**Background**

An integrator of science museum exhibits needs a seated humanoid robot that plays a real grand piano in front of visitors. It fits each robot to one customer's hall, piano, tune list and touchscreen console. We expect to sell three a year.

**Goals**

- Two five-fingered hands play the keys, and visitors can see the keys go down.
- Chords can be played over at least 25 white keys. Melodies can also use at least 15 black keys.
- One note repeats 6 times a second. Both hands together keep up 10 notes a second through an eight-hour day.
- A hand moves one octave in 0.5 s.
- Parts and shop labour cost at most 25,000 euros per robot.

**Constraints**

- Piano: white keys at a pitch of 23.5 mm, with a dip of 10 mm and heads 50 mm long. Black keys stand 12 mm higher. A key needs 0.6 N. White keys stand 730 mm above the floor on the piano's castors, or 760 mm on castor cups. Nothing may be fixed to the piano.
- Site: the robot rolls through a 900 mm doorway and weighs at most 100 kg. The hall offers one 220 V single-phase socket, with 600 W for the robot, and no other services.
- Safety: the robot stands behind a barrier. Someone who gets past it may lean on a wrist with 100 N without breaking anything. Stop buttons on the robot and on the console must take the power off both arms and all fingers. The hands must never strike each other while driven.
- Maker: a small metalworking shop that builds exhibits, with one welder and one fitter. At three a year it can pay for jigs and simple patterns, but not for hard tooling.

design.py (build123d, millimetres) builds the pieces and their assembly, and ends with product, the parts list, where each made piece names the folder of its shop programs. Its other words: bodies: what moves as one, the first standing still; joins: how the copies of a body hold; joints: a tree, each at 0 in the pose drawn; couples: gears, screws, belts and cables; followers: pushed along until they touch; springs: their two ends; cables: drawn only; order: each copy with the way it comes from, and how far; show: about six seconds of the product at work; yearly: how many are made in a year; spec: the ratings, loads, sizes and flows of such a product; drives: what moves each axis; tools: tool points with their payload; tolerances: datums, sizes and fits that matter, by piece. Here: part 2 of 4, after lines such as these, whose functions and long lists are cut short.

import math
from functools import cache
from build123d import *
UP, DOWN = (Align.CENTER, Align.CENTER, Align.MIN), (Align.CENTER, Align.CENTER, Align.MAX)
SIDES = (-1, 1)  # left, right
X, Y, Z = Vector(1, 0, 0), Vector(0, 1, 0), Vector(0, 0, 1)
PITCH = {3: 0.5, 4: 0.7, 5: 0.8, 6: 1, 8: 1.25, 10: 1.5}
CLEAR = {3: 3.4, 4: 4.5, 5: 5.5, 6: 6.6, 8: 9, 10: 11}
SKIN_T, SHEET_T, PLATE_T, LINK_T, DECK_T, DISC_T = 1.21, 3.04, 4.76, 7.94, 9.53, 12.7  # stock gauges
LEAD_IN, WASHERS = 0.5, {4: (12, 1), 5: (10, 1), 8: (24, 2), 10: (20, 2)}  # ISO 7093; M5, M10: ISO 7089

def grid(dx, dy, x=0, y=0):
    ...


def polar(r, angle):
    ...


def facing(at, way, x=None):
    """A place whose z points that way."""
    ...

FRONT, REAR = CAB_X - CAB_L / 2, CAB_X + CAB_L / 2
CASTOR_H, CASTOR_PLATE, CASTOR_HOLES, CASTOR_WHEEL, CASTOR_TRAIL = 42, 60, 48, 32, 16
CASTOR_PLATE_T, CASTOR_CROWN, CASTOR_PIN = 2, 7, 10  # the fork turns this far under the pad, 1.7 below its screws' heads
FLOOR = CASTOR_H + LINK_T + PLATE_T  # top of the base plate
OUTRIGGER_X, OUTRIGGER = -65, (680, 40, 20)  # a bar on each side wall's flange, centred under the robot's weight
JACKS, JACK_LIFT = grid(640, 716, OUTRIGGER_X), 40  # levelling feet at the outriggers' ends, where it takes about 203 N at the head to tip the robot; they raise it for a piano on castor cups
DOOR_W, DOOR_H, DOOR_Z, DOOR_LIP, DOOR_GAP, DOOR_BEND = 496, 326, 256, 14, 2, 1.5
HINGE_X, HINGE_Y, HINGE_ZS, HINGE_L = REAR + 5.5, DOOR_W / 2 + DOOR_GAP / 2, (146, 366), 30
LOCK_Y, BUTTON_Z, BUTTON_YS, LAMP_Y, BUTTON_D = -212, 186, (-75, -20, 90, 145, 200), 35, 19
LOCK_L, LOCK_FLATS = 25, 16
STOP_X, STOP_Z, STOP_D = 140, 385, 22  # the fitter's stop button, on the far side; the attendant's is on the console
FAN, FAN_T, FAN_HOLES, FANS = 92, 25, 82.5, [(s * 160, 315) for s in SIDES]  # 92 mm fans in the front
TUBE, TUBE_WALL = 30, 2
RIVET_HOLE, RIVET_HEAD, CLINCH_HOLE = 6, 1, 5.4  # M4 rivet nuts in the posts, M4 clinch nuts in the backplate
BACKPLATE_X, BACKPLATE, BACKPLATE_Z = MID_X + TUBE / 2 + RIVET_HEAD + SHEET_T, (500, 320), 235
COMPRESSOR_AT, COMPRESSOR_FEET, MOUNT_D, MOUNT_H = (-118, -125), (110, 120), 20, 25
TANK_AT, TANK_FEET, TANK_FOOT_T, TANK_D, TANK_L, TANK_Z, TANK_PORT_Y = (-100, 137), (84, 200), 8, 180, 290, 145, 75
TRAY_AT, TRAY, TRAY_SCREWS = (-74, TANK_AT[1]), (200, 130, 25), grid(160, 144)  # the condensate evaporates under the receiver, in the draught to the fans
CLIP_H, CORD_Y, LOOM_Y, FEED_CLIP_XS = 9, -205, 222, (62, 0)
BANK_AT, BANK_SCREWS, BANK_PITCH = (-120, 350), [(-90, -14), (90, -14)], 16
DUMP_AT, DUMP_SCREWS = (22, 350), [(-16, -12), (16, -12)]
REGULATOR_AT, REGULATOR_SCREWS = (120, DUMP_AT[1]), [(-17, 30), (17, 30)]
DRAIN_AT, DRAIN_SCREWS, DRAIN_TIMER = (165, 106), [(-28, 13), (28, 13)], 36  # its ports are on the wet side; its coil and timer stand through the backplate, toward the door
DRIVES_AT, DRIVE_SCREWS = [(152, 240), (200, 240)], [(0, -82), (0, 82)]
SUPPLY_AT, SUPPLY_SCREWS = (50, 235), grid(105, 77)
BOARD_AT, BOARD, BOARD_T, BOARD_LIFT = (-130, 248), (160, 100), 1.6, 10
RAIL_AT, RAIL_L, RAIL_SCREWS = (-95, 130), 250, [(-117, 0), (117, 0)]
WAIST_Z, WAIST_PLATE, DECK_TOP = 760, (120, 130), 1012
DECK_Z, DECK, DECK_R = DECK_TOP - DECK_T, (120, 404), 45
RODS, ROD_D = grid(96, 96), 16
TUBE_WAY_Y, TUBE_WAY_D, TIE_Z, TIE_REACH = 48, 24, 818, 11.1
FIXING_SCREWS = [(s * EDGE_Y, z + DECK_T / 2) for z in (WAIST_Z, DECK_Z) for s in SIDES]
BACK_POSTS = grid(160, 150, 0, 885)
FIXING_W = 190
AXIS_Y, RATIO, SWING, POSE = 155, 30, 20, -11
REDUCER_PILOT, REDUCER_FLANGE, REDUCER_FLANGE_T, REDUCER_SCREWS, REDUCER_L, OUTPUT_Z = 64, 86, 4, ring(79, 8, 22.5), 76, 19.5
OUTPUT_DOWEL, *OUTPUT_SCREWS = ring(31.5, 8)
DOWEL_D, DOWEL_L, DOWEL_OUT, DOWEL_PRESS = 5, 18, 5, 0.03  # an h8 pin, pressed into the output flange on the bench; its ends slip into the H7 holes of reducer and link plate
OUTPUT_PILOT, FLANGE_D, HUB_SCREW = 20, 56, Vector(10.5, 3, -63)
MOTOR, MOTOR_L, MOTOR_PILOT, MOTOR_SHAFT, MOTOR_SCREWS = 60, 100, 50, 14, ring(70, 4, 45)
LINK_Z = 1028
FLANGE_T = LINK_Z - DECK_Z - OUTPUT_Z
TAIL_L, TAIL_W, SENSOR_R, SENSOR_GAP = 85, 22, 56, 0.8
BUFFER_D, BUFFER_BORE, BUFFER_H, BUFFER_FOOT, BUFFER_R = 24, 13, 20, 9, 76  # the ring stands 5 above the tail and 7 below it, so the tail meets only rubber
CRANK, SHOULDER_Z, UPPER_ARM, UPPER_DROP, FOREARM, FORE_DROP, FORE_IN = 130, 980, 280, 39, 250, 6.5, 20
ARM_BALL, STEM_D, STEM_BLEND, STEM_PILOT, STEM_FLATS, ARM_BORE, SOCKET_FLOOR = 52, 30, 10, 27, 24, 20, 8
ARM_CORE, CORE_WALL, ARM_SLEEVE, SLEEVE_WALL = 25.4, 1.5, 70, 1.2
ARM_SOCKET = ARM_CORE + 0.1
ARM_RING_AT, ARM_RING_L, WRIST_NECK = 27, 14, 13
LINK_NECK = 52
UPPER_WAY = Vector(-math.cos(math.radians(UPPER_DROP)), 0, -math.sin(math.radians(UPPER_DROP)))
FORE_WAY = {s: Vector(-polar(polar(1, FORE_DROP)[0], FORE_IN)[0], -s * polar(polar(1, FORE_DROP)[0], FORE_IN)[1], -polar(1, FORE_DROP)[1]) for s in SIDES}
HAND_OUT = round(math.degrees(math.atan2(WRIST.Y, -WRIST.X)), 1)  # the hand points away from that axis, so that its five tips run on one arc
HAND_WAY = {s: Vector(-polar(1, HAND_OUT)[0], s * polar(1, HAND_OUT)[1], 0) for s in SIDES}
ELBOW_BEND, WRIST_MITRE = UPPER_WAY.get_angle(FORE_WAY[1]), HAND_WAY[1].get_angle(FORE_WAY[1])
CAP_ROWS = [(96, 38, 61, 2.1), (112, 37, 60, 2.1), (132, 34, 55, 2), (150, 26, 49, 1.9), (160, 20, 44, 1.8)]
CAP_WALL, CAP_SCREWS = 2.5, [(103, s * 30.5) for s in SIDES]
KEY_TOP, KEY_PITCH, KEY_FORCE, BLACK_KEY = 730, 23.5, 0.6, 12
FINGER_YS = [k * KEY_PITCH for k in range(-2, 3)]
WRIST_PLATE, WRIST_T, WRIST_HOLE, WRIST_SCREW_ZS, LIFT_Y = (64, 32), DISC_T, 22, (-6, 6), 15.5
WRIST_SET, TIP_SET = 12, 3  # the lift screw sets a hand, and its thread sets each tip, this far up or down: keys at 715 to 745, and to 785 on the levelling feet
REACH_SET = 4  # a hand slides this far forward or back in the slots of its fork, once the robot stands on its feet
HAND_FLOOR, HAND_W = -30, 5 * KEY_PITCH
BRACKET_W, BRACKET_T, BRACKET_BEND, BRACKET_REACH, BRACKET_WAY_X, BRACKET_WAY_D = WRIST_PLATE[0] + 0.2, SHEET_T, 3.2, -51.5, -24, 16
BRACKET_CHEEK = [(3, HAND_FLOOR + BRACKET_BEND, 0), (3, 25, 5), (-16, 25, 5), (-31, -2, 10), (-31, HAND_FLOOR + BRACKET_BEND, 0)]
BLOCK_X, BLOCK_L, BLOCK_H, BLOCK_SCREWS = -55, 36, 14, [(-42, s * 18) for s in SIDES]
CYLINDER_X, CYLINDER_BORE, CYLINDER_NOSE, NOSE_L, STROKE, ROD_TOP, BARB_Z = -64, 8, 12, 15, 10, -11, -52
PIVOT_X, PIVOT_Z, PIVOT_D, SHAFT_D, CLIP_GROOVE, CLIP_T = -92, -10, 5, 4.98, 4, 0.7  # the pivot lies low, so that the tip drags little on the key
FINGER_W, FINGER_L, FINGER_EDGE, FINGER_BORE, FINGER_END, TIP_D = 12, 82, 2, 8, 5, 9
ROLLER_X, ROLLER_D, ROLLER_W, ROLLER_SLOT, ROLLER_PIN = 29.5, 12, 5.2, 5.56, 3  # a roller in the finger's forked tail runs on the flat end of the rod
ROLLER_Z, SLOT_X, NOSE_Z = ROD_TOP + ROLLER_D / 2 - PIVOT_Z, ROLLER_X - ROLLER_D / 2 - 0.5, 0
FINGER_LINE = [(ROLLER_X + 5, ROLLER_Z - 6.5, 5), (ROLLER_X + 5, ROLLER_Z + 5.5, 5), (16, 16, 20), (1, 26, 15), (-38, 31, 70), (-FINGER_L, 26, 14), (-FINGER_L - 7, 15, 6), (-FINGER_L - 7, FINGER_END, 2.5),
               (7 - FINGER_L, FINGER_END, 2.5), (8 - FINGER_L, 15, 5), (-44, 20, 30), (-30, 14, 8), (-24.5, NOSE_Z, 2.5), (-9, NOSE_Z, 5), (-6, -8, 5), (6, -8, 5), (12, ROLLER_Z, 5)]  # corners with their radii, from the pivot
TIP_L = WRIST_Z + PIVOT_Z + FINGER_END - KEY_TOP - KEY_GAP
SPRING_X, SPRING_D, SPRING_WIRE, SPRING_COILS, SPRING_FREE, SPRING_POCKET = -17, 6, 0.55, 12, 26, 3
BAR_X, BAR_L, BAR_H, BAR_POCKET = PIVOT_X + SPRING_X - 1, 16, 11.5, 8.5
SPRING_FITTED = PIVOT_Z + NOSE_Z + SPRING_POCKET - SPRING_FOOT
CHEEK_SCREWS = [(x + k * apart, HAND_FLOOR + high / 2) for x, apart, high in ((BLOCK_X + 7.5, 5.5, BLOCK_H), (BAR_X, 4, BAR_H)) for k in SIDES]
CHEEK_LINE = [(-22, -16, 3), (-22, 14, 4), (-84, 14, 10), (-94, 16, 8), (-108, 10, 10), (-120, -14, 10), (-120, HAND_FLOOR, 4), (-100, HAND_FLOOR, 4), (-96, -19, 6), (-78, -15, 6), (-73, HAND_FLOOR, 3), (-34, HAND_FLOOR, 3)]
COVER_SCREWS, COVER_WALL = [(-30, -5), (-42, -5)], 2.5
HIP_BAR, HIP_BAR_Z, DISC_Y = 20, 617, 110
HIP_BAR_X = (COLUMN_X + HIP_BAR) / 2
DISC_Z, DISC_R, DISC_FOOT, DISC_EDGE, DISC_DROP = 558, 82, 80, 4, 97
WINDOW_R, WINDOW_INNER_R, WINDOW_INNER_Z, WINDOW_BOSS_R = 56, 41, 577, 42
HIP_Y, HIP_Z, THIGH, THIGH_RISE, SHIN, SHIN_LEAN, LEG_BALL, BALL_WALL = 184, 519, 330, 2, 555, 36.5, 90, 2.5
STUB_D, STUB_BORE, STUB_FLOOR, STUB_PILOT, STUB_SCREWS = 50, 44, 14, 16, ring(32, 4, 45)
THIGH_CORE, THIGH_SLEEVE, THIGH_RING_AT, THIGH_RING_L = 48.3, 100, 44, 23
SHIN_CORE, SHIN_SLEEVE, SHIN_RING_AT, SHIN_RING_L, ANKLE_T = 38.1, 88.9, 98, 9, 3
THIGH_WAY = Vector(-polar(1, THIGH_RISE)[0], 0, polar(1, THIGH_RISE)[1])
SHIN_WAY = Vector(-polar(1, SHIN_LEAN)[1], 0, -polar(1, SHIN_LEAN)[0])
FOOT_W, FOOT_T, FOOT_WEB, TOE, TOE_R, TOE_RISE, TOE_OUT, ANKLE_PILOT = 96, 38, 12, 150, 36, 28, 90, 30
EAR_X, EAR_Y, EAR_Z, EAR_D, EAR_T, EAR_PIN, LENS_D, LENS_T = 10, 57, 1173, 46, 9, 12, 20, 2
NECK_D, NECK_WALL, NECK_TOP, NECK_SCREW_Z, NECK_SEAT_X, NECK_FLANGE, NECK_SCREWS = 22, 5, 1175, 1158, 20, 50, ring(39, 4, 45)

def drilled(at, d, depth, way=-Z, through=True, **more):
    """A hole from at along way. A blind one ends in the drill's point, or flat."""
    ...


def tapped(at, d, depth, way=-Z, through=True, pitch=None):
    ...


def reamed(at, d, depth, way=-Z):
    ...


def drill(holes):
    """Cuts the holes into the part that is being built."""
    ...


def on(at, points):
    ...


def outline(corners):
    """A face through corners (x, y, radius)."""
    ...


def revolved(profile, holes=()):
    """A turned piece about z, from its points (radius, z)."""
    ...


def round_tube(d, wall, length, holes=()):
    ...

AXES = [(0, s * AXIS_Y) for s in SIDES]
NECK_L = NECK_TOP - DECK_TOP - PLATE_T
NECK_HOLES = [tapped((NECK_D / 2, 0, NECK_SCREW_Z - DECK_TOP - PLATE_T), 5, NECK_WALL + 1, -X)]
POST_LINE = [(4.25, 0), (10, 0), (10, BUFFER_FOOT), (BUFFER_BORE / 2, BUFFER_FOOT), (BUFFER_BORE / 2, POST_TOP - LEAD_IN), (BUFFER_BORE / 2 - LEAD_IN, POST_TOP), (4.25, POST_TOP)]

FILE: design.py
def make_buffer_post():
    """Carries a buffer ring at the height of the link plate's tail."""
    return revolved(POST_LINE)


def make_torso_fixing_plate():
    with BuildPart() as plate:
        with BuildSketch():
            with Locations((0, (WAIST_Z + DECK_TOP) / 2)):
                RectangleRounded(FIXING_W, DECK_TOP - WAIST_Z + 4, 25)
                RectangleRounded(FIXING_W - 70, DECK_TOP - WAIST_Z - 60, 25, mode=Mode.SUBTRACT)
            with Locations(*FIXING_SCREWS, *BACK_POSTS):
                Circle(CLEAR[4] / 2 + 0.25, mode=Mode.SUBTRACT)
        extrude(amount=SHEET_T)
    return plate.part


def make_neck_flange():
    with BuildPart() as flange:
        with BuildSketch():
            Circle(NECK_FLANGE / 2 + 2)
            Circle(NECK_D / 2 - NECK_WALL, mode=Mode.SUBTRACT)
            with Locations(*NECK_SCREWS):
                Circle(CLEAR[4] / 2 + 0.25, mode=Mode.SUBTRACT)
        extrude(amount=PLATE_T)
    return flange.part


def make_neck():
    return round_tube(NECK_D, NECK_WALL, NECK_L, NECK_HOLES)


# ---------------------------------------------------------------- arm

SPIGOT_R = OUTPUT_PILOT / 2 - 0.025
FLANGE_LINE = [(5, -3), (SPIGOT_R - LEAD_IN, -3), (SPIGOT_R, -3 + LEAD_IN), (SPIGOT_R, 0), (FLANGE_D / 2 - LEAD_IN, 0), (FLANGE_D / 2, LEAD_IN), (FLANGE_D / 2, FLANGE_T - LEAD_IN),
               (FLANGE_D / 2 - LEAD_IN, FLANGE_T), (SPIGOT_R, FLANGE_T), (SPIGOT_R, FLANGE_T + 5 - LEAD_IN), (SPIGOT_R - LEAD_IN, FLANGE_T + 5), (5, FLANGE_T + 5)]


def output_holes(t, dowel_seat):
    return [drilled((*p, 0), CLEAR[5], t, Z) for p in OUTPUT_SCREWS] + [reamed((*OUTPUT_DOWEL, 0), dowel_seat, t, Z)]


FLANGE_HOLES = output_holes(FLANGE_T, DOWEL_D - DOWEL_PRESS)
LINK_HOLES = output_holes(LINK_T, DOWEL_D) + [reamed((0, 0, 0), OUTPUT_PILOT, LINK_T, Z)] + [drilled((*p, 0), CLEAR[3], LINK_T, Z) for p in CAP_SCREWS]


def make_output_flange():
    return revolved(FLANGE_LINE, FLANGE_HOLES)


def make_link_plate():
    """x runs out from the swing axis to the shoulder; the tail meets sensors and buffers."""
    (x0, w0, *_), _, (x2, w2, *_), _, (x4, w4, *_) = CAP_ROWS
    with BuildPart() as plate:
        with BuildSketch():
            with BuildLine():
                Polyline((0, LINK_NECK / 2), (x0 - 6, LINK_NECK / 2), (x0, w0 + 1))
                ThreePointArc((x0, w0 + 1), (x2, w2 + 1.5), (x4 + 1, w4 + 1))
                Line((x4 + 1, w4 + 1), (x4 + 1, 0))
                mirror(about=Plane.XZ)
                Line((0, LINK_NECK / 2), (0, -LINK_NECK / 2))
            make_face()
            Circle(FLANGE_D / 2)
            with Locations((-TAIL_L / 2, 0)):
                RectangleRounded(TAIL_L, TAIL_W, 4)
        extrude(amount=LINK_T)
        with BuildSketch(), Locations((CRANK, 0)):  # takes the stem by its flats
            Circle(STEM_PILOT / 2 + 0.15)
            Rectangle(STEM_D, STEM_FLATS + 0.25, mode=Mode.INTERSECT)
        extrude(amount=LINK_T, mode=Mode.SUBTRACT)
        drill(LINK_HOLES)
    return plate.part


def socket_holes(way):
    """A seat for the core tube in a ball, and the way for the air tubes to its centre."""
    r = ARM_BALL / 2
    return [drilled(way * r, ARM_SOCKET, r - SOCKET_FLOOR, -way, False, flat=True), drilled(way * SOCKET_FLOOR, ARM_BORE, SOCKET_FLOOR, -way, False)]


STEM_L = LINK_Z - SHOULDER_Z
STEM_ROOT = math.sqrt((ARM_BALL / 2 + STEM_BLEND) ** 2 - (STEM_D / 2 + STEM_BLEND) ** 2)
BLEND_END = tuple(v * ARM_BALL / (ARM_BALL + 2 * STEM_BLEND) for v in (STEM_D / 2 + STEM_BLEND, STEM_ROOT))
STEM_LINE = [(STEM_D / 2, STEM_ROOT), (STEM_D / 2, STEM_L), (STEM_PILOT / 2, STEM_L), (STEM_PILOT / 2, STEM_L + LINK_T - 1 - LEAD_IN), (STEM_PILOT / 2 - LEAD_IN, STEM_L + LINK_T - 1), (0, STEM_L + LINK_T - 1)]
STEM_BORE = drilled((0, 0, STEM_LINE[-1][1]), ARM_BORE, STEM_LINE[-1][1], -Z, False)
SHOULDER_HOLES = socket_holes(UPPER_WAY)
ELBOW_FLAT = math.sqrt(ARM_BALL ** 2 - (ARM_SOCKET + 3) ** 2) / 2
ELBOW_OUT = Vector(polar(1, ELBOW_BEND)[1], 0, -polar(1, ELBOW_BEND)[0])
ELBOW_HOLES = [drilled(Z * ELBOW_FLAT, ARM_SOCKET, ELBOW_FLAT - SOCKET_FLOOR, -Z, False, flat=True), socket_holes(Z)[1]] + socket_holes(ELBOW_OUT)


def make_shoulder_ball():
    """The ball with the stem that hangs it under the link plate; two flats on its pilot clock it there."""
    with BuildPart() as ball:
        with BuildSketch(Plane.XZ):
            with BuildLine():
                ThreePointArc((0, -ARM_BALL / 2), (ARM_BALL / 2, 0), BLEND_END)
                RadiusArc(BLEND_END, STEM_LINE[0], STEM_BLEND)
                Polyline(*STEM_LINE, (0, -ARM_BALL / 2))
            make_face()
        revolve(axis=Axis.Z)
        with Locations(*[(s * (STEM_FLATS + STEM_D) / 2, 0, STEM_L) for s in SIDES]):
            Box(STEM_D, STEM_D, LINK_T, align=UP, mode=Mode.SUBTRACT)
        drill([STEM_BORE] + SHOULDER_HOLES)
    return ball.part


def make_elbow_ball():
    """The upper arm comes in from +z."""
    with BuildPart() as ball:
        Sphere(ARM_BALL / 2, rotation=(0, 0, 90))
        split(bisect_by=Plane.XY.offset(ELBOW_FLAT), keep=Keep.BOTTOM)
        drill(ELBOW_HOLES)
    return ball.part


UPPER_CORE_L, FORE_CORE_L = UPPER_ARM - 2 * SOCKET_FLOOR, FOREARM - SOCKET_FLOOR
UPPER_SLEEVE_L, FORE_SLEEVE_L = UPPER_ARM - 2 * (ARM_RING_AT + ARM_RING_L), FOREARM - ARM_RING_AT - WRIST_NECK - 2 * ARM_RING_L


def make_upper_arm_tube():
    return round_tube(ARM_CORE, CORE_WALL, UPPER_CORE_L)


def make_forearm_tube():
    with BuildPart() as tube:
        add(round_tube(ARM_CORE, CORE_WALL, FORE_CORE_L + ARM_CORE))
        split(bisect_by=Plane((0, 0, FORE_CORE_L), z_dir=(polar(1, WRIST_MITRE)[1], 0, polar(1, WRIST_MITRE)[0])), keep=Keep.BOTTOM)
    return tube.part


def make_upper_arm_sleeve():
    return round_tube(ARM_SLEEVE, SLEEVE_WALL, UPPER_SLEEVE_L)


def make_forearm_sleeve():
    return round_tube(ARM_SLEEVE, SLEEVE_WALL, FORE_SLEEVE_L)


def ring_line(core, sleeve, length):
    """An end ring: its nose on z = 0, a cone up to the sleeve, a spigot into it; bored out from behind."""
    bore, r, spigot = core / 2 + 0.15, sleeve / 2, sleeve / 2 - SLEEVE_WALL - 0.15
    return [(bore, 0), (bore + 2.5, 0), (r, length - 1), (r, length), (spigot, length), (spigot, length + 5 - LEAD_IN), (spigot - LEAD_IN, length + 5), (spigot - 2, length + 5),
            (spigot - 2, length + 1), (bore + 1, 3), (bore, 3)]


ARM_RING_LINE, THIGH_RING_LINE, SHIN_RING_LINE = ring_line(ARM_CORE, ARM_SLEEVE, ARM_RING_L), ring_line(THIGH_CORE, THIGH_SLEEVE, THIGH_RING_L), ring_line(SHIN_CORE, SHIN_SLEEVE, SHIN_RING_L)


def make_arm_ring():
    return revolved(ARM_RING_LINE)


WRIST_BORE = drilled((0, 0, WRIST_T), WRIST_HOLE, WRIST_T)
WRIST_HOLES = ([tapped((s * WRIST_PLATE[0] / 2, y, WRIST_T / 2), 5, 8, -X * s, False) for s in SIDES for y in WRIST_SCREW_ZS]
               + [drilled((LIFT_Y, WRIST_PLATE[1] / 2, WRIST_T / 2), CLEAR[4], 20, -Y, False), tapped((LIFT_Y, -WRIST_PLATE[1] / 2, WRIST_T / 2), 4, WRIST_PLATE[1] - 20, Y)])


def make_wrist_plate():
    with BuildPart() as plate:
        with BuildSketch():
            RectangleRounded(*WRIST_PLATE, 4)
        extrude(amount=WRIST_T)
        drill([WRIST_BORE] + WRIST_HOLES)
    return plate.part


# ---------------------------------------------------------------- hand

BRACKET_FOOT = HAND_FLOOR - BRACKET_T
BRACKET_HOLES = [((BRACKET_WAY_X, 0), BRACKET_WAY_D), ((-WRIST_T / 2, LIFT_Y), CLEAR[4] + 0.5)]
BLOCK_HOLES = ([tapped((CYLINDER_X, y, HAND_FLOOR), CYLINDER_NOSE, BLOCK_H, Z, pitch=1) for y in FINGER_YS] + [tapped((*p, HAND_FLOOR), 4, BLOCK_H, Z) for p in BLOCK_SCREWS])
BLOCK_END_HOLES, BAR_END_HOLES = ([tapped((x, s * HAND_W / 2, z), 3, 6, -Y * s, False) for s in SIDES for x, z in points] for points in (CHEEK_SCREWS[:2], CHEEK_SCREWS[2:]))
BAR_HOLES = [drilled((PIVOT_X + SPRING_X, y, HAND_FLOOR + BAR_H), SPRING_D + 1, BAR_POCKET, -Z, False, flat=True) for y in FINGER_YS]
CHEEK_HOLES = [reamed((PIVOT_X, PIVOT_Z, SHEET_T), PIVOT_D, SHEET_T)] + [tapped((*p, SHEET_T), 3, SHEET_T) for p in COVER_SCREWS]
FINGER_PIVOT = reamed((0, 0, -FINGER_W / 2), FINGER_BORE, FINGER_W, Z)
ROLLER_SEAT = reamed((ROLLER_X, ROLLER_Z, -FINGER_W / 2), ROLLER_PIN - 0.03, FINGER_W, Z)
ROLLER_LINE = [(ROLLER_PIN / 2 + 0.05, 0), (ROLLER_D / 2 - 0.3, 0), (ROLLER_D / 2, 0.3), (ROLLER_D / 2, ROLLER_W - 0.3), (ROLLER_D / 2 - 0.3, ROLLER_W), (ROLLER_PIN / 2 + 0.05, ROLLER_W)]
TIP_THREAD = 5
FINGER_HOLES = [tapped((-FINGER_L, FINGER_END, 0), TIP_THREAD, 12.5, Y, False), drilled((SPRING_X, NOSE_Z, 0), SPRING_D + 1, SPRING_POCKET, Y, False, flat=True)]
BUSH_COLLAR, BUSH_L, BUSH_R, BUSH_BORE = (KEY_PITCH - FINGER_W - 0.2) / 2, 5.5, FINGER_BORE / 2 + 0.04, PIVOT_D + 0.2  # the bore closes by 0.1 when pressed in
BUSH_LINE = [(BUSH_BORE / 2, -BUSH_COLLAR), (5.5, -BUSH_COLLAR), (5.5, 0), (BUSH_R, 0), (BUSH_R, BUSH_L - LEAD_IN), (BUSH_R - LEAD_IN, BUSH_L), (BUSH_BORE / 2, BUSH_L)]
CLIP_Y = HAND_W / 2 + SHEET_T + 0.1
SHAFT_HALF, GROOVE_W = CLIP_Y + 3, 0.8
SHAFT_LINE = [(0, -SHAFT_HALF), (SHAFT_D / 2 - LEAD_IN, -SHAFT_HALF), (SHAFT_D / 2, LEAD_IN - SHAFT_HALF), (SHAFT_D / 2, SHAFT_HALF - LEAD_IN), (SHAFT_D / 2 - LEAD_IN, SHAFT_HALF), (0, SHAFT_HALF)]
TIP_STEM, TIP_STUD, TIP_RELIEF, TIP_NUT = TIP_L - 1.5, 8, 1.85, 2.5
TIP_COLLAR = -(TIP_NUT + TIP_SET + TIP_RELIEF)  # z = 0 is the finger's end
TIP_R, TIP_NECK_R = TIP_THREAD / 2, 1.95
TIP_LINE = [(0, -TIP_STEM), (2.5, -TIP_STEM), (3.5, 1 - TIP_STEM), (3.5, TIP_COLLAR), (TIP_NECK_R, TIP_COLLAR), (TIP_NECK_R, TIP_COLLAR + TIP_RELIEF), (TIP_R, TIP_COLLAR + TIP_RELIEF),
            (TIP_R, TIP_STUD - LEAD_IN), (TIP_R - LEAD_IN, TIP_STUD), (0, TIP_STUD)]


def bracket_cheek():
    """Its slot lets the hand slide on the wrist plate."""
    with BuildSketch() as cheek:
        add(outline(BRACKET_CHEEK))
        with Locations((-WRIST_T / 2, 0)):
            SlotCenterToCenter(2 * (WRIST_SCREW_ZS[1] + WRIST_SET), CLEAR[5], rotation=90, mode=Mode.SUBTRACT)
    return cheek.sketch


def bracket_floor():
    with BuildSketch() as floor:
        rear, half = BRACKET_CHEEK[0][0], BRACKET_W / 2 - BRACKET_BEND
        add(outline([(rear, -half, 0), (rear, half, 0), (BRACKET_REACH, half, 4), (BRACKET_REACH, -half, 4)]))
        for at, d in BRACKET_HOLES:
            with Locations(at):
                Circle(d / 2, mode=Mode.SUBTRACT)
        with Locations(*BLOCK_SCREWS):
            SlotCenterToCenter(2 * REACH_SET, CLEAR[4], mode=Mode.SUBTRACT)
    return floor.sketch


def make_hand_bracket():
    """A folded fork that embraces the wrist plate: all its screws are reached from outside, with the hand over the keys."""
    (rear, top, _), (front, *_) = BRACKET_CHEEK[0], BRACKET_CHEEK[-1]
    floor, cheek = bracket_floor(), bracket_cheek()
    with BuildPart() as bracket:
        extrude(Plane.XY.offset(BRACKET_FOOT) * floor, BRACKET_T, Z)
        for s in SIDES:
            extrude(Plane.XZ.offset(-s * BRACKET_W / 2) * cheek, BRACKET_T, Y * s)
            with BuildSketch(Plane.YZ.offset(front)), Locations((s * (BRACKET_W / 2 - BRACKET_BEND), top)):
                Circle(BRACKET_BEND + BRACKET_T)
                Circle(BRACKET_BEND, mode=Mode.SUBTRACT)
                Rectangle(20, 20, align=(Align.MIN if s > 0 else Align.MAX, Align.MAX), mode=Mode.INTERSECT)
            extrude(amount=rear - front)
    return bracket.part


def hand_bar(x, length, height, holes):
    with BuildPart() as bar:
        with Locations((x, 0, HAND_FLOOR)):
            Box(length, HAND_W, height, align=UP)
        drill(holes)
    return bar.part


def make_cylinder_block():
    return hand_bar(BLOCK_X, BLOCK_L, BLOCK_H, BLOCK_HOLES + BLOCK_END_HOLES)


def make_spring_bar():
    return hand_bar(BAR_X, BAR_L, BAR_H, BAR_HOLES + BAR_END_HOLES)


def make_hand_side_plate():
    with BuildPart() as plate:
        with BuildSketch():
            add(outline(CHEEK_LINE))
            with Locations(*CHEEK_SCREWS):
                Circle(CLEAR[3] / 2, mode=Mode.SUBTRACT)
        extrude(amount=SHEET_T, dir=Z)
        drill(CHEEK_HOLES)
    return plate.part


def make_finger():
    """Lever and finger in one, flat about its pivot; the forked tail holds the roller."""
    with BuildPart() as finger:
        with BuildSketch():
            add(outline(FINGER_LINE))
        extrude(amount=FINGER_W / 2, both=True)
        fillet(finger.faces().filter_by(Plane.XY).edges(), FINGER_EDGE)
        with BuildSketch(Plane.XZ), Locations((SLOT_X + ROLLER_D, 0)):
            SlotCenterToCenter(2 * ROLLER_D, ROLLER_SLOT)
        extrude(amount=2 * ROLLER_D, both=True, mode=Mode.SUBTRACT)
        drill([FINGER_PIVOT, ROLLER_SEAT] + FINGER_HOLES)
    return finger.part


def make_tail_roller():
    return revolved(ROLLER_LINE)


def make_finger_bush():
    """One from each side: the collars hold the finger at the keys' pitch."""
    return revolved(BUSH_LINE)


def make_finger_shaft():
    with BuildPart() as shaft:
        add(revolved(SHAFT_LINE))
        for s in SIDES:  # DIN 6799 grooves
            with BuildSketch(Plane.XY.offset(s * CLIP_Y)):
                Circle(PIVOT_D)
                Circle(CLIP_GROOVE / 2, mode=Mode.SUBTRACT)
            extrude(amount=s * GROOVE_W, mode=Mode.SUBTRACT)
    return shaft.part


def make_finger_tip():
    return revolved(TIP_LINE)


def make_finger_spring():
    return round_tube(SPRING_D, SPRING_WIRE, SPRING_FITTED)


# ---------------------------------------------------------------- leg

HIP_AT = (0, HIP_Z - DISC_Z)
DISC_BOLTS = [(k * HIP_BAR_X, HIP_BAR_Z - DISC_Z) for k in SIDES]
DISC_SINK = 6.5
DISC_HOLES = ([drilled((*p, DISC_T), CLEAR[6], DISC_T) for p in on(HIP_AT, STUB_SCREWS) + DISC_BOLTS] + [reamed((*HIP_AT, DISC_T), STUB_PILOT, DISC_T)]
              + [drilled((*p, DISC_T), 11, DISC_SINK, -Z, False, flat=True) for p in DISC_BOLTS])


def on_ball(bore):
    """How far from a leg ball's centre a tube of that bore stands on it."""
    return math.sqrt(LEG_BALL ** 2 - bore ** 2) / 2


STUB_L = HIP_Y - DISC_Y - DISC_T - on_ball(STUB_BORE)
STUB_LINE = [(0, -5), (STUB_PILOT / 2 - 0.02 - LEAD_IN, -5), (STUB_PILOT / 2 - 0.02, LEAD_IN - 5), (STUB_PILOT / 2 - 0.02, 0), (STUB_D / 2, 0), (STUB_D / 2, STUB_L), (STUB_BORE / 2, STUB_L), (STUB_BORE / 2, STUB_FLOOR), (0, STUB_FLOOR)]
STUB_HOLES = [tapped((*p, 0), 6, STUB_FLOOR, Z) for p in STUB_SCREWS]
THIGH_START, SHIN_START = on_ball(THIGH_CORE - 2 * CORE_WALL), on_ball(SHIN_CORE - 2 * CORE_WALL)
THIGH_CORE_L, SHIN_CORE_L = THIGH - 2 * THIGH_START, SHIN - SHIN_START - ANKLE_T - 3
THIGH_SLEEVE_L, SHIN_SLEEVE_L = THIGH - 2 * (THIGH_RING_AT + THIGH_RING_L), SHIN - SHIN_RING_AT - SHIN_RING_L - ANKLE_T
ANKLE_SPIGOT, ANKLE_PLUG = SHIN_SLEEVE / 2 - SLEEVE_WALL - 0.15, SHIN_CORE / 2 - CORE_WALL - 0.15
ANKLE_LINE = [(0, -3), (ANKLE_PILOT / 2 - LEAD_IN, -3), (ANKLE_PILOT / 2, LEAD_IN - 3), (ANKLE_PILOT / 2, 0), (SHIN_SLEEVE / 2, 0), (SHIN_SLEEVE / 2, ANKLE_T), (ANKLE_SPIGOT, ANKLE_T),
              (ANKLE_SPIGOT, ANKLE_T + 3 - LEAD_IN), (ANKLE_SPIGOT - LEAD_IN, ANKLE_T + 3), (ANKLE_PLUG, ANKLE_T + 3), (ANKLE_PLUG, 12 - LEAD_IN), (ANKLE_PLUG - LEAD_IN, 12), (0, 12)]
ANKLE_HOLES = [tapped((0, 0, 12), 8, 15)]


def disc_blank():
    with BuildSketch() as blank:
        Circle(DISC_R)
        with Locations((0, -DISC_DROP / 2)):
            Rectangle(DISC_FOOT, DISC_DROP)
        fillet(blank.vertices().filter_by(lambda v: abs(abs(v.X) - DISC_FOOT / 2) < 0.01), 6)
    return blank.sketch


def disc_windows():
    with BuildSketch() as windows:
        Circle(WINDOW_R)
        for z, r in ((WINDOW_INNER_Z, WINDOW_INNER_R), (HIP_Z, WINDOW_BOSS_R)):
            with Locations((0, z - DISC_Z)):
                Circle(r, mode=Mode.SUBTRACT)
        fillet(windows.vertices().filter_by(lambda v: abs(math.hypot(v.X, v.Y) - WINDOW_R) < 0.01), 1.2)
    return windows.sketch


def make_hip_disc():
    """The leg's flange: it hangs on the hip bars, with its foot just clear of the seat."""
    with BuildPart() as disc:
        with BuildSketch():
            add(disc_blank())
        extrude(amount=DISC_T)
        fillet(disc.faces().sort_by(Axis.Z)[-1].edges(), DISC_EDGE)
        with BuildSketch():
            add(disc_windows())
        extrude(amount=DISC_T, mode=Mode.SUBTRACT)
        drill(DISC_HOLES)
    return disc.part


def make_hip_stub():
    return revolved(STUB_LINE, STUB_HOLES)


def make_thigh_tube():
    return round_tube(THIGH_CORE, CORE_WALL, THIGH_CORE_L)


def make_thigh_sleeve():
    return round_tube(THIGH_SLEEVE, SLEEVE_WALL, THIGH_SLEEVE_L)


def make_thigh_ring():
    return revolved(THIGH_RING_LINE)


def make_shin_tube():
    return round_tube(SHIN_CORE, CORE_WALL, SHIN_CORE_L)


def make_shin_sleeve():
    return round_tube(SHIN_SLEEVE, SLEEVE_WALL, SHIN_SLEEVE_L)


def make_shin_ring():
    return revolved(SHIN_RING_LINE)


def make_ankle_plug():
    return revolved(ANKLE_LINE, ANKLE_HOLES)


# ---------------------------------------------------------------- bought parts, to their makers' sizes

CAP_HEAD = {3: (5.5, 2.5), 4: (7, 3), 5: (8.5, 4), 6: (10, 5), 8: (13, 6), 10: (16, 8)}  # ISO 4762: head, key
BUTTON_HEAD = {3: (5.7, 1.65, 2), 4: (7.6, 2.2, 2.5), 6: (10.5, 3.3, 4)}  # ISO 7380: head, height, key
EAR_SEAT = 4  # thickness of the lugs by which units are screwed down


def hexagon(af, z0, z1, mode=Mode.ADD):
    with BuildSketch(Plane.XY.offset(z0)) as six:
        RegularPolygon(af / 2, 6, major_radius=False)
    extrude(six.sketch, amount=z1 - z0, mode=mode)


def pin(d, at, length, way=Z, mode=Mode.ADD):
    with Locations(facing(at, way)):
        Cylinder(d / 2, length, align=UP, mode=mode)


def slab(size, at, mode=Mode.ADD):
    with Locations(at):
        Box(*size, align=UP, mode=mode)


def shank(d, length):
    return [(0, -length), (d / 2 - 0.6 * PITCH[d], -length), (d / 2, 0.6 * PITCH[d] - length), (d / 2, 0)]


@cache
def make_cap_screw(d, length):
    head, key = CAP_HEAD[d]
    with BuildPart() as screw:
        add(revolved(shank(d, length) + [(head / 2, 0), (head / 2, 0.9 * d), (0.45 * head, d), (0, d)]))
        hexagon(key, 0.45 * d, d, Mode.SUBTRACT)
    return screw.part


@cache
def make_button_screw(d, length):
    head, high, key = BUTTON_HEAD[d]
    with BuildPart() as screw:
        add(revolved(shank(d, length) + [(head / 2, 0), (head / 2, 0.15 * high), (0.45 * head, 0.4 * high), (0.34 * head, 0.76 * high), (0.21 * head, high), (0, high)]))
        hexagon(key, 0.4 * high, high, Mode.SUBTRACT)
    return screw.part


def make_bolt(d, length, af, high, flange=0):
    with BuildPart() as bolt:
        add(revolved(shank(d, length) + [(0, 0)]))
        hexagon(af, 0, high)
        if flange:
            pin(flange, (0, 0, 0), 1)
    return bolt.part


@cache
def make_nut(d, af, high, collar=0, flange=0):
    """Plain, with a collar that holds a nylon ring, or on a toothed flange."""
    with BuildPart() as nut:
        hexagon(af, 0, high)
        if collar:
            pin(0.94 * af, (0, 0, high), collar)
        if flange:
            pin(flange, (0, 0, 0), 1)
        pin(d, (0, 0, 0), high + collar, mode=Mode.SUBTRACT)
    return nut.part


RIVET_THREAD = tapped((0, 0, -3.4), 4, 4.5)

def make_rivet_nut():
    """As set: its neck is folded behind the tube's wall."""
    return revolved([(2.35, RIVET_HEAD), (4.5, RIVET_HEAD), (4.5, 0), (2.95, 0), (2.95, -TUBE_WALL), (4, -TUBE_WALL), (4, -3.2), (2.95, -3.2), (2.95, -7.9), (2, -7.9), (2, -3.4), (2.35, -3.4)])


def make_clinch_nut():
    return revolved([(2, -0.9), (CLINCH_HOLE / 2, -0.9), (CLINCH_HOLE / 2, 0), (3.95, 0), (3.95, 2), (2, 2)])


STUD_FLANGE, LUG_T = 1, 0.8


def make_earth_stud():
    return revolved([(0, 0), (3.25, 0), (3.25, STUD_FLANGE), (2.5, STUD_FLANGE), (2.5, 11.5), (2, 12), (0, 12)])


def make_dowel(d, length):
    return revolved([(0, 0), (0.4 * d, 0), (d / 2, 0.1 * d), (d / 2, length - 0.1 * d), (0.4 * d, length), (0, length)])


def make_insert(d, length):
    return revolved([(d / 2, -length), (d / 2 + 0.5, -length), (d / 2 + 0.5, 0), (d / 2, 0)])


def make_shaft_clip():
    with BuildPart() as clip:
        with BuildSketch():
            Circle(4.5)
            Circle(CLIP_GROOVE / 2, mode=Mode.SUBTRACT)
            Polygon((0, -1.6), (5, -2.3), (5, 2.3), (0, 1.6), align=None, mode=Mode.SUBTRACT)
        extrude(amount=CLIP_T)
    return clip.part


def make_leg_ball():
    with BuildPart() as ball:
        Sphere(LEG_BALL / 2)
        Sphere(LEG_BALL / 2 - BALL_WALL, mode=Mode.SUBTRACT)
        pin(4, (0, 0, 0), LEG_BALL, mode=Mode.SUBTRACT)  # vent, under the thigh tube
    return ball.part


def make_tip_sleeve():
    with BuildPart() as sleeve:
        pin(TIP_D, (0, 0, -TIP_L), 18)
        fillet(sleeve.faces().sort_by(Axis.Z)[0].edges(), 3)
        pin(6.5, (0, 0, -TIP_STEM), TIP_L, mode=Mode.SUBTRACT)
    return sleeve.part


def make_castor_plate():
    """With the upper race and the king pin."""
    with BuildPart() as plate:
        with BuildSketch():
            RectangleRounded(CASTOR_PLATE, CASTOR_PLATE, 5)
            with GridLocations(CASTOR_HOLES, CASTOR_HOLES, 2, 2):
                Circle(CLEAR[6] / 2, mode=Mode.SUBTRACT)
        extrude(amount=-CASTOR_PLATE_T)
        pin(40, (0, 0, 0), CASTOR_CROWN - 3, -Z)
        pin(CASTOR_PIN, (0, 0, 0), CASTOR_CROWN + 3.5, -Z)
        pin(CASTOR_PIN + 4, (0, 0, -CASTOR_CROWN - 2.1), 1.4, -Z)
    return plate.part


def make_castor_fork():
    axle, under = CASTOR_WHEEL / 2 - CASTOR_H, -CASTOR_CROWN - 2
    with BuildPart() as fork:
        with BuildSketch(Plane.XZ):
            add(outline([(18, -CASTOR_CROWN, 0), (-30, -CASTOR_CROWN, 0), (-CASTOR_TRAIL - 9, axle - 7, 6), (-CASTOR_TRAIL + 6, axle - 7, 6), (18, -13, 0)]))
        extrude(amount=14.5, both=True)
        slab((120, 25, 60), (0, 0, under - 60), Mode.SUBTRACT)
        slab((22, 22, 2), (-38, 0, under - 2))  # brake pedal
        pin(40, (0, 0, -CASTOR_CROWN), 2.95)
        pin(CASTOR_PIN + 0.1, (0, 0, under), CASTOR_CROWN, mode=Mode.SUBTRACT)
        pin(6, (-CASTOR_TRAIL, -17.5, axle), 35, Y)
    return fork.part


def make_castor_wheel():
    at = Vector(-CASTOR_TRAIL, 0, CASTOR_WHEEL / 2 - CASTOR_H)
    with BuildPart() as wheel:
        pin(CASTOR_WHEEL, at - Y * 10, 20, Y)
        fillet(wheel.edges().filter_by(GeomType.CIRCLE), 3)
        pin(15, at - Y * 12.3, 24.6, Y)
        pin(6.2, at - Y * 15, 30, Y, Mode.SUBTRACT)
    return wheel.part


JACK_TOP = round(FLOOR + SKIN_T + OUTRIGGER[2]) + JACK_LIFT + 8


def make_levelling_foot():
    with BuildPart() as foot:
        add(revolved([(0, 0), (25, 0), (25, 4), (10, 16), (5, 18), (5, JACK_TOP - 1), (4, JACK_TOP), (0, JACK_TOP)]))
        hexagon(13, 18, 24)
    return foot.part


def make_rubber_buffer(d, high, thread, below, above=0):
    with BuildPart() as buffer:
        pin(d, (0, 0, 0), high)
        pin(thread, (0, 0, -below), below + high + above)
    return buffer.part


def make_buffer_ring():
    return round_tube(BUFFER_D, (BUFFER_D - BUFFER_BORE) / 2, BUFFER_H)


def lugs(size, screws, d=4):
    slab((*size, EAR_SEAT), (0, 0, 0))
    drill([drilled((*p, EAR_SEAT), CLEAR[d], EAR_SEAT) for p in screws])


def make_compressor():
    with BuildPart() as pump:
        lugs((COMPRESSOR_FEET[0] + 20, COMPRESSOR_FEET[1] + 20), grid(*COMPRESSOR_FEET), 6)
        slab((50, 110, 24), (0, 0, EAR_SEAT))
        pin(96, (0, -100, 66), 200, Y)
        for s in SIDES:
            pin(46, (0, s * 66, 100), 52)
            for k in range(3):  # cooling fins
                slab((62, 62, 3), (0, s * 66, 122 + 9 * k))
            slab((62, 62, 16), (0, s * 66, 150))
        pin(12, (-18, -66, 158), 132, Y)  # joins the heads
        pin(14, (0, 66, 166), 12)  # outlet
        pin(28, (0, -97, 158), 20, -Y)  # intake filter
        slab((36, 44, 34), (8, 0, 96))  # terminal box
    return pump.part


TANK_TOP = TANK_Z + TANK_D / 2 + 10
TANK_EARTH = Vector(0, -40, TANK_TOP + 8)  # the vessel is aluminium and isn't welded on: its lug is screwed to a boss, whose hole ends above the shell
TANK_HOLES = [tapped((0, 0, TANK_TOP), 10, 10, pitch=1), tapped(TANK_EARTH, 5, 12, through=False)] + [tapped((*p, TANK_FOOT_T), 6, TANK_FOOT_T) for p in grid(*TANK_FEET)]
TANK_DRAIN_Z = TANK_Z - TANK_D / 2 - 12


def make_air_receiver():
    with BuildPart() as tank:
        pin(TANK_D, (0, -TANK_L / 2, TANK_Z), TANK_L, Y)
        fillet(tank.edges().filter_by(GeomType.CIRCLE), 40)
        for s in SIDES:
            slab((TANK_FEET[0] + 18, 26, TANK_FOOT_T), (0, s * TANK_FEET[1] / 2, 0))
            slab((64, 6, TANK_Z - TANK_D / 3), (0, s * TANK_FEET[1] / 2, 0))
            pin(16, (0, s * TANK_PORT_Y, TANK_Z), TANK_TOP - TANK_Z + 8)  # inlet with its check valve, outlet
        pin(20, (0, 0, TANK_Z), TANK_TOP - TANK_Z)
        pin(14, (0, 40, TANK_Z), TANK_TOP - TANK_Z + 24)  # safety valve
        pin(14, TANK_EARTH, TANK_EARTH.Z - TANK_Z, -Z)  # boss for the earth screw
        pin(12, (0, TANK_PORT_Y, TANK_DRAIN_Z - 5), 25)  # drain elbow
        pin(8, (0, TANK_PORT_Y, TANK_DRAIN_Z), 30, X)
        drill(TANK_HOLES)
    return tank.part


def make_pressure_switch():
    with BuildPart() as switch:
        pin(10, (0, 0, -8), 8)
        hexagon(24, 0, 12)
        pin(26, (0, 0, 12), 30)
    return switch.part


OUTLET_XS = [(k - 4.5) * BANK_PITCH for k in range(10)]


def make_valve_bank():
    with BuildPart() as bank:
        lugs((194, 40), BANK_SCREWS)
        slab((166, 40, 14), (0, 0, 0))
        for x in OUTLET_XS:
            slab((10, 34, 30), (x, 0, 14))
            pin(8, (x, 20, 7), 10, Y)
        pin(12, (83, 0, 22), 14, X)  # inlet
        slab((8, 20, 18), (79.5, 0, 12))
        slab((40, 12, 12), (-46, -26, 1))  # D-sub 15
    return bank.part


def make_dump_valve():
    with BuildPart() as valve:
        lugs((44, 40), DUMP_SCREWS)
        slab((20, 56, 32), (0, 0, 0))
        slab((22, 28, 28), (0, -42, 2))  # coil
        pin(12, (-20, 0, 22), 40, X)
        pin(10, (0, 28, 18), 16, Y)  # silencer
    return valve.part


def make_drain_valve():
    with BuildPart() as valve:
        lugs((68, 44), DRAIN_SCREWS)
        slab((30, 28, 34), (0, 0, 0))
        slab((DRAIN_TIMER, DRAIN_TIMER, 40), (0, 0, -40))  # coil and timer
        pin(8, (0, 0, -40), 2, -Z)  # test button
        pin(12, (-24, 0, 20), 61, X)
        pin(11, (30, 0, 20), 40, -Y)  # silencer, which reaches into the tray
    return valve.part


TRAY_PLUG = (60, -TRAY[1] / 2 - 10, CLIP_H)


def make_evaporator_tray():
    length, width, high = TRAY
    with BuildPart() as tray:
        lugs((length, width + 28), TRAY_SCREWS)  # the heater lies in it
        slab(TRAY, (0, 0, EAR_SEAT))
        slab((length - 2, width - 2, high), (0, 0, EAR_SEAT + 1), Mode.SUBTRACT)
        pin(16, (TRAY_PLUG[0], 14 - width / 2, EAR_SEAT), high)  # float switch
        slab((22, 10, 12), (TRAY_PLUG[0], TRAY_PLUG[1] + 5, EAR_SEAT))
    return tray.part


def make_filter_regulator():
    with BuildPart() as unit:
        slab((46, 56, EAR_SEAT), (0, 12, 0))
        slab((40, 32, 42), (0, 0, 0))
        pin(22, (0, 16, 22), 34, Y)  # knob
        pin(34, (0, -16, 22), 76, -Y)  # bowl
        pin(30, (0, 0, 42), 14)  # gauge
        pin(12, (-30, 0, 22), 60, X)  # G1/4 ports with their fittings
        drill([drilled((*p, EAR_SEAT), CLEAR[4], EAR_SEAT) for p in REGULATOR_SCREWS])
    return unit.part


DRIVE_DEPTH = 125
DRIVE_PLUGS = {"encoder": (0, 52), "motor": (0, 20), "control": (0, -18), "mains": (0, -54), "bus": (-14, 1), "stop": (-14, -36)}


def make_servo_drive():
    with BuildPart() as drive:
        lugs((40, 178), DRIVE_SCREWS)
        slab((40, 150, DRIVE_DEPTH - 10), (0, 0, 0))
        for x, y in DRIVE_PLUGS.values():
            slab((8, 10, 10) if x else (16, 24, 10), (x, y, DRIVE_DEPTH - 10))
        for k in range(5):  # vents
            slab((3, 110, 8), (19, 0, 14 + 18 * k), Mode.SUBTRACT)
    return drive.part


SUPPLY_HOLES = [tapped((*p, 0), 3, 2, Z, False) for p in SUPPLY_SCREWS]  # its maker lets a screw enter 2


def make_power_supply():
    with BuildPart() as supply:
        slab((129, 97, 30), (0, 0, 0))
        slab((17, 70, 14), (-56, 0, 16), Mode.SUBTRACT)  # screw terminals
        drill(SUPPLY_HOLES)
    return supply.part


def make_din_rail():
    """Top hat 35 x 7.5 to EN 60715."""
    with BuildPart() as rail:
        slab((RAIL_L, 27, 7.5), (0, 0, 0))
        slab((RAIL_L, 35, 1), (0, 0, 6.5))
        slab((RAIL_L, 25, 7.5), (0, 0, 1), Mode.SUBTRACT)
        drill([drilled((*p, 1), CLEAR[4], 1) for p in RAIL_SCREWS])
    return rail.part


def make_rail_unit(width, high, deep):
    """A unit that clips on the top hat rail."""
    with BuildPart() as unit:
        slab((width, high, deep - 20), (0, 0, 3))
        slab((width, 45, deep - 3), (0, 0, 3))
        slab((width, 35.1, 1.1), (0, 0, 6.4), Mode.SUBTRACT)
        slab((width, 33.8, 3.5), (0, 0, 3), Mode.SUBTRACT)
    return unit.part


def make_board_standoff():
    with BuildPart() as standoff:
        hexagon(5.5, 0, BOARD_LIFT)
        pin(3, (0, 0, -6), 6)
        drill([tapped((0, 0, BOARD_LIFT), 3, 6)])
    return standoff.part


def make_fan_frame():
    with BuildPart() as frame:
        with BuildSketch():
            RectangleRounded(FAN, FAN, 5)
            Circle(FAN / 2 - 2, mode=Mode.SUBTRACT)
            with GridLocations(FAN_HOLES, FAN_HOLES, 2, 2):
                Circle(2.15, mode=Mode.SUBTRACT)
        extrude(amount=FAN_T)
        slab((FAN - 2, 4, 3), (0, 0, 0))
        slab((4, FAN - 2, 3), (0, 0, 0))
        pin(37, (0, 0, 0), 3)
        pin(8, (0, 0, 0), 15)
    return frame.part


def make_fan_impeller():
    with BuildPart() as impeller:
        pin(37, (0, 0, 4), 19)
        with Locations((0, 0, 13.5)), PolarLocations(29, 7):
            Box(25, 22, 1.2, rotation=(40, 0, 0))
        pin(8.2, (0, 0, 4), 11.2, mode=Mode.SUBTRACT)
    return impeller.part


def make_fan_guard():
    with BuildPart() as guard:
        with BuildSketch():
            for r in range(FAN // 2 + 4, 10, -8):
                Circle(r)
                Circle(r - 2.5, mode=Mode.SUBTRACT)
            for turn in (45, -45):
                SlotOverall(FAN_HOLES * math.sqrt(2) + 9, 9, rotation=turn)
            with GridLocations(FAN_HOLES, FAN_HOLES, 2, 2):
                Circle(CLEAR[4] / 2, mode=Mode.SUBTRACT)
        extrude(amount=3)
    return guard.part


def make_panel_unit(d, head, high, deep, bore=0):
    """A button, lamp, socket or gland: its head on z = 0, its thread and terminals behind."""
    with BuildPart() as unit:
        pin(head, (0, 0, 0), high)
        chamfer(unit.faces().sort_by(Axis.Z)[-1].edges(), 1)
        pin(d, (0, 0, 0), 12, -Z)
        pin(d - 3, (0, 0, 0), deep, -Z)
        if bore:
            pin(bore, (0, 0, -deep), deep + high, mode=Mode.SUBTRACT)
        else:
            add(round_tube(0.7 * head, 0.4, 1).moved(Pos(0, 0, high - 0.6)), mode=Mode.SUBTRACT)
    return unit.part


def make_stop_button():
    return revolved([(0, -47), (9.5, -47), (9.5, -14), (STOP_D / 2, -14), (STOP_D / 2, 0), (14.75, 0), (14.75, 11), (9, 11), (9, 20), (20, 24), (20, 33), (13, 39), (0, 39)])


CAM_L, CAM_W, CAM_T, CAM_Z = 40, 16, 2, LOCK_L + 0.2


def make_lock_housing():
    with BuildPart() as housing:
        add(revolved([(6, -LOCK_L), (BUTTON_D / 2, -LOCK_L), (BUTTON_D / 2, 0), (11.5, 0), (11.5, 1.5), (10, 2.5), (7, 2.5), (7, 0.5), (6, 0.5)]))
        for s in SIDES:
            slab((BUTTON_D, 4, LOCK_L), (0, s * (LOCK_FLATS / 2 + 2), -LOCK_L), Mode.SUBTRACT)
    return housing.part


def make_lock_plug():
    with BuildPart() as plug:
        add(revolved([(0, -CAM_Z), (5.95, -CAM_Z), (5.95, 0.55), (6.9, 0.55), (6.9, 2.5), (0, 2.5)]))
        slab((7.9, 7.9, CAM_T), (0, 0, -CAM_Z - CAM_T))
        slab((1.6, 7.5, 3), (0, 0, -0.5), Mode.SUBTRACT)
        drill([tapped((0, 0, -CAM_Z - CAM_T), 4, 10, Z)])
    return plug.part


def make_lock_cam():
    with BuildPart() as cam:
        with BuildSketch():
            with Locations(((CAM_W / 2 - CAM_L) / 2, 0)):
                SlotOverall(CAM_L + CAM_W / 2, CAM_W)
            Rectangle(8, 8, mode=Mode.SUBTRACT)
        extrude(amount=CAM_T)
    return cam.part


def make_washer(d):
    outer, high = WASHERS[d]
    return round_tube(outer, (outer - d - 0.4) / 2, high)


def make_bushing(hole, panel):
    r, bore = hole / 2 - 0.05, hole / 2 - 1.7
    return revolved([(bore, -1.5), (hole / 2 + 1.5, -1.5), (hole / 2 + 1.5, 0), (r, 0), (r, panel + 0.1), (r + 0.45, panel + 0.1), (r - 0.6, panel + 3), (bore, panel + 3)])


def make_cable_clip():
    """The cables run along its x."""
    with BuildPart() as clip:
        slab((20, 20, 3.5), (0, 0, 0))
        pin(12, (-2.5, 0, CLIP_H), 5, X)
        pin(9.5, (-2.5, 0, CLIP_H), 5, X, Mode.SUBTRACT)
    return clip.part


def make_cable_tie():
    """Drawn round a spine rod and the cable that lies on its +x side."""
    with BuildPart() as tie:
        with BuildSketch():
            for grow, mode in ((1.3, Mode.ADD), (0, Mode.SUBTRACT)):
                circles, turn = ((0, ROD_D / 2 + grow), (TIE_REACH, 3.2 + grow)), math.degrees(math.acos((ROD_D / 2 - 3.2) / TIE_REACH))
                for x, r in circles:
                    with Locations((x, 0)):
                        Circle(r, mode=mode)
                Polygon(*[(x + polar(r, turn)[0], s * polar(r, turn)[1]) for s in SIDES for x, r in circles[::-s]], align=None, mode=mode)
        extrude(amount=2.4, both=True)
        slab((5.6, 8, 7.9), (-ROD_D / 2 - 3.2, 0, -3.95))  # head
    return tie.part


def make_hinge_half(way):
    """Weld-on hinge: the pin's half stands below z = 0 on the cabinet, the sleeve's above it on the door."""
    with BuildPart() as half:
        pin(10, (0, 0, 0), HINGE_L, Z * way)
        with Locations(((REAR - HINGE_X) / 2 - 0.5, -way * 5, way * HINGE_L / 2)):
            Box(HINGE_X - REAR - 1, 5, HINGE_L)
        pin(6 if way < 0 else 6.1, (0, 0, 0), 20 if way < 0 else 21, mode=Mode.ADD if way < 0 else Mode.SUBTRACT)
    return half.part


def make_block(size):
    with BuildPart() as block:
        slab(size, (0, 0, 0))
    return block.part


def make_earth_lug():
    with BuildPart() as lug:
        pin(10, (0, 0, 0), LUG_T)
        slab((14, 5, LUG_T), (7, 0, 0))
        slab((9, 5, 5), (12.5, 0, 0))
        pin(5.3, (0, 0, 0), 1, mode=Mode.SUBTRACT)
    return lug.part


def make_mains_plug():
    with BuildPart() as plug:
        slab((40, 34, 20), (-20, 0, 0))
        fillet(plug.edges(), 5)
        for y, z in ((-7, 3), (7, 3), (0, 11)):
            slab((19, 1.5, 6), (-48, y, z))
    return plug.part


REDUCER_HOLES = [drilled((*p, 0), CLEAR[4], REDUCER_FLANGE_T) for p in REDUCER_SCREWS] + [tapped((*p, -REDUCER_L), 5, 10, Z) for p in MOTOR_SCREWS]
HUB_HOLES = [tapped((HUB_SCREW.X, -0.5, HUB_SCREW.Z), 4, 11, -Y)]
OUTPUT_HOLES = [tapped((*p, OUTPUT_Z), 5, 7) for p in OUTPUT_SCREWS] + [drilled((*OUTPUT_DOWEL, OUTPUT_Z), DOWEL_D, 6)]


def make_reducer_housing():
    r = REDUCER_PILOT / 2 - 0.01
    with BuildPart() as housing:
        slab((MOTOR, MOTOR, 22), (0, 0, -REDUCER_L))
        chamfer(housing.edges().filter_by(Axis.Z), 2)
        add(revolved([(0, -55), (31, -55), (31, -16), (35, -16), (35, -REDUCER_FLANGE_T), (REDUCER_FLANGE / 2, -REDUCER_FLANGE_T), (REDUCER_FLANGE / 2, 0),
                      (r, 0), (r, 6.5), (r - LEAD_IN, 7), (29, 7), (29, 13.5), (0, 13.5)]))
        add(revolved([(0, -REDUCER_L), (MOTOR_PILOT / 2, -REDUCER_L), (MOTOR_PILOT / 2, 4 - REDUCER_L), (16, 4 - REDUCER_L), (16, -50), (9.05, -50), (9.05, -20.05), (26.05, -20.05),
                      (26.05, -3.95), (20.05, -3.95), (20.05, OUTPUT_Z), (0, OUTPUT_Z)]), mode=Mode.SUBTRACT)
        drill(REDUCER_HOLES)
        pin(8, HUB_SCREW, MOTOR, Y, Mode.SUBTRACT)  # way to the hub's screw
    return housing.part


def make_reducer_output():
    return revolved([(0, -20), (26, -20), (26, -4), (20, -4), (20, OUTPUT_Z), (OUTPUT_PILOT / 2, OUTPUT_Z), (OUTPUT_PILOT / 2, OUTPUT_Z - 4), (0, OUTPUT_Z - 4)], OUTPUT_HOLES)


def make_reducer_input():
    """Sun shaft with the slit hub that clamps the motor's shaft."""
    with BuildPart() as hub:
        add(revolved([(MOTOR_SHAFT / 2, -70), (14, -70), (14, -50.05), (9, -50.05), (9, -20.5), (0, -20.5), (0, -45), (MOTOR_SHAFT / 2, -45)]))
        slab((10, 1, 14), (10, 0, -70), Mode.SUBTRACT)
        pin(7.4, HUB_SCREW, 20, Y, Mode.SUBTRACT)
        drill(HUB_HOLES + [drilled(HUB_SCREW, CLEAR[4], HUB_SCREW.Y, -Y)])
    return hub.part


MOTOR_PLUGS = {"motor": (9, -52), "encoder": (-9, -88)}  # across, down


def make_servo_motor():
    """Its face is on z = 0; the plugs look to +y."""
    with BuildPart() as motor:
        slab((MOTOR, MOTOR, MOTOR_L - 7), (0, 0, -MOTOR_L))
        chamfer(motor.edges().filter_by(Axis.Z), 18)
        with BuildSketch(Plane.XY.offset(-7)):
            RectangleRounded(MOTOR, MOTOR, 4)
        extrude(amount=7)
        pin(MOTOR_PILOT - 0.02, (0, 0, 0), 3)
        for x, z in MOTOR_PLUGS.values():
            pin(14, (x, 20, z), 22, Y)
        pin(32, (0, 0, -66.1), 54.2, mode=Mode.SUBTRACT)
        pin(MOTOR_SHAFT + 0.05, (0, 0, -80), 90, mode=Mode.SUBTRACT)
        drill([drilled((*p, 0), CLEAR[5], 7) for p in MOTOR_SCREWS])
    return motor.part


def make_servo_rotor():
    r = MOTOR_SHAFT / 2
    return revolved([(0, -78), (r, -78), (r, -66), (15.5, -66), (15.5, -12), (r, -12), (r, 29.5), (r - LEAD_IN, 30), (0, 30)])


SENSOR_L, SENSOR_TOP = 40, LINK_Z - SENSOR_GAP


def make_limit_sensor():
    return revolved([(0, -SENSOR_L), (3.2, -SENSOR_L), (3.2, -32), (4, -32), (4, -0.5), (3.5, 0), (0, 0)])


def make_cylinder():
    """Its hexagon seats under the block on z = 0; the barb for the tube points down."""
    with BuildPart() as cylinder:
        pin(CYLINDER_NOSE, (0, 0, 0), NOSE_L)
        hexagon(14, -5, 0)
        pin(11.5, (0, 0, -15), 10)
        pin(4, (0, 0, BARB_Z - HAND_FLOOR), 8)
        pin(CYLINDER_BORE + 0.05, (0, 0, -12), STROKE + 4, mode=Mode.SUBTRACT)
        pin(4.05, (0, 0, 0), 20, mode=Mode.SUBTRACT)
        pin(1.5, (0, 0, -30), 20, mode=Mode.SUBTRACT)
    return cylinder.part


def make_cylinder_rod():
    top = ROD_TOP - HAND_FLOOR
    with BuildPart() as rod:
        pin(CYLINDER_BORE, (0, 0, -12), 4)
        pin(4, (0, 0, -8), top + 5)
        pin(9, (0, 0, top - 3), 3)
        chamfer(rod.faces().sort_by(Axis.Z)[-1].edges(), 0.3)
    return rod.part


# ---------------------------------------------------------------- places: left before right

def upright(x, y=0, z=0):
    """A place on a plate that looks to +x: its own x is the robot's y, its own y is up."""
    return facing((x, y, z), X, Y)


def level(points, z, way=Z):
    return [facing((*p, z), way, X) for p in points]


def on_backplate(points, out=0):
    return [upright(BACKPLATE_X + out, *p) for p in points]


def on_wet_side(points, out=0):
    return [facing((BACKPLATE_X - SHEET_T - out, *p), -X, -Y) for p in points]


def on_front(points, out=0):
    return [facing((FRONT - out, *p), -X, -Y) for p in points]


def within(frames, *places):
    return [frame * place for frame in frames for place in places]


def spot(frame, *point):
    return (frame * Pos(*point)).position


def way_in(frame, way):
    return spot(frame, *way) - frame.position


SWINGS = [Pos(0, s * AXIS_Y, 0) * Rot(0, 0, POSE) for s in SIDES]
OUTWARD = [frame * Rot(0, 0, s * 90) for frame, s in zip(SWINGS, SIDES)]
SHOULDERS = [frame * Pos(0, s * CRANK, SHOULDER_Z) for frame, s in zip(SWINGS, SIDES)]
ELBOWS = [frame * Pos(UPPER_WAY * UPPER_ARM) for frame in SHOULDERS]
HANDS = [frame * Pos(FORE_WAY[s] * FOREARM) * Rot(0, 0, -s * HAND_OUT) for frame, s in zip(ELBOWS, SIDES)]
UPPERS = within(SHOULDERS, facing((0, 0, 0), UPPER_WAY))
FORES = [frame * facing((0, 0, 0), FORE_WAY[s], HAND_WAY[s] - FORE_WAY[s] * HAND_WAY[s].dot(FORE_WAY[s])) for frame, s in zip(ELBOWS, SIDES)]
KNUCKLES = within(HANDS, *[facing((PIVOT_X, y, PIVOT_Z), -Y, X) for y in FINGER_YS])
TIPS = within(KNUCKLES, facing((-FINGER_L, FINGER_END, 0), Y))
BARRELS = within(HANDS, *[Pos(CYLINDER_X, y, HAND_FLOOR) for y in FINGER_YS])
REDUCERS = level(AXES, DECK_Z)
OUTPUTS = within(OUTWARD, Pos(0, 0, DECK_Z))
MOTORS = [Pos(0, s * AXIS_Y, DECK_Z - REDUCER_L) * Rot(0, 0, 90 + s * 90) for s in SIDES]
DISCS = [facing((0, s * DISC_Y, DISC_Z), Y * s, -X * s) for s in SIDES]
THIGHS = [facing((0, s * HIP_Y, HIP_Z), THIGH_WAY) for s in SIDES]
SHINS = [facing(spot(frame, 0, 0, THIGH), SHIN_WAY) for frame in THIGHS]
ANKLES = [facing(spot(frame, 0, 0, SHIN), -SHIN_WAY, Y.cross(SHIN_WAY) * polar(1, TOE_OUT)[0] + Y * s * polar(1, TOE_OUT)[1]) for frame, s in zip(SHINS, SIDES)]
EARS = [facing((EAR_X, s * EAR_Y, EAR_Z), Y * s) for s in SIDES]
LOCK = upright(REAR, LOCK_Y, DOOR_Z)
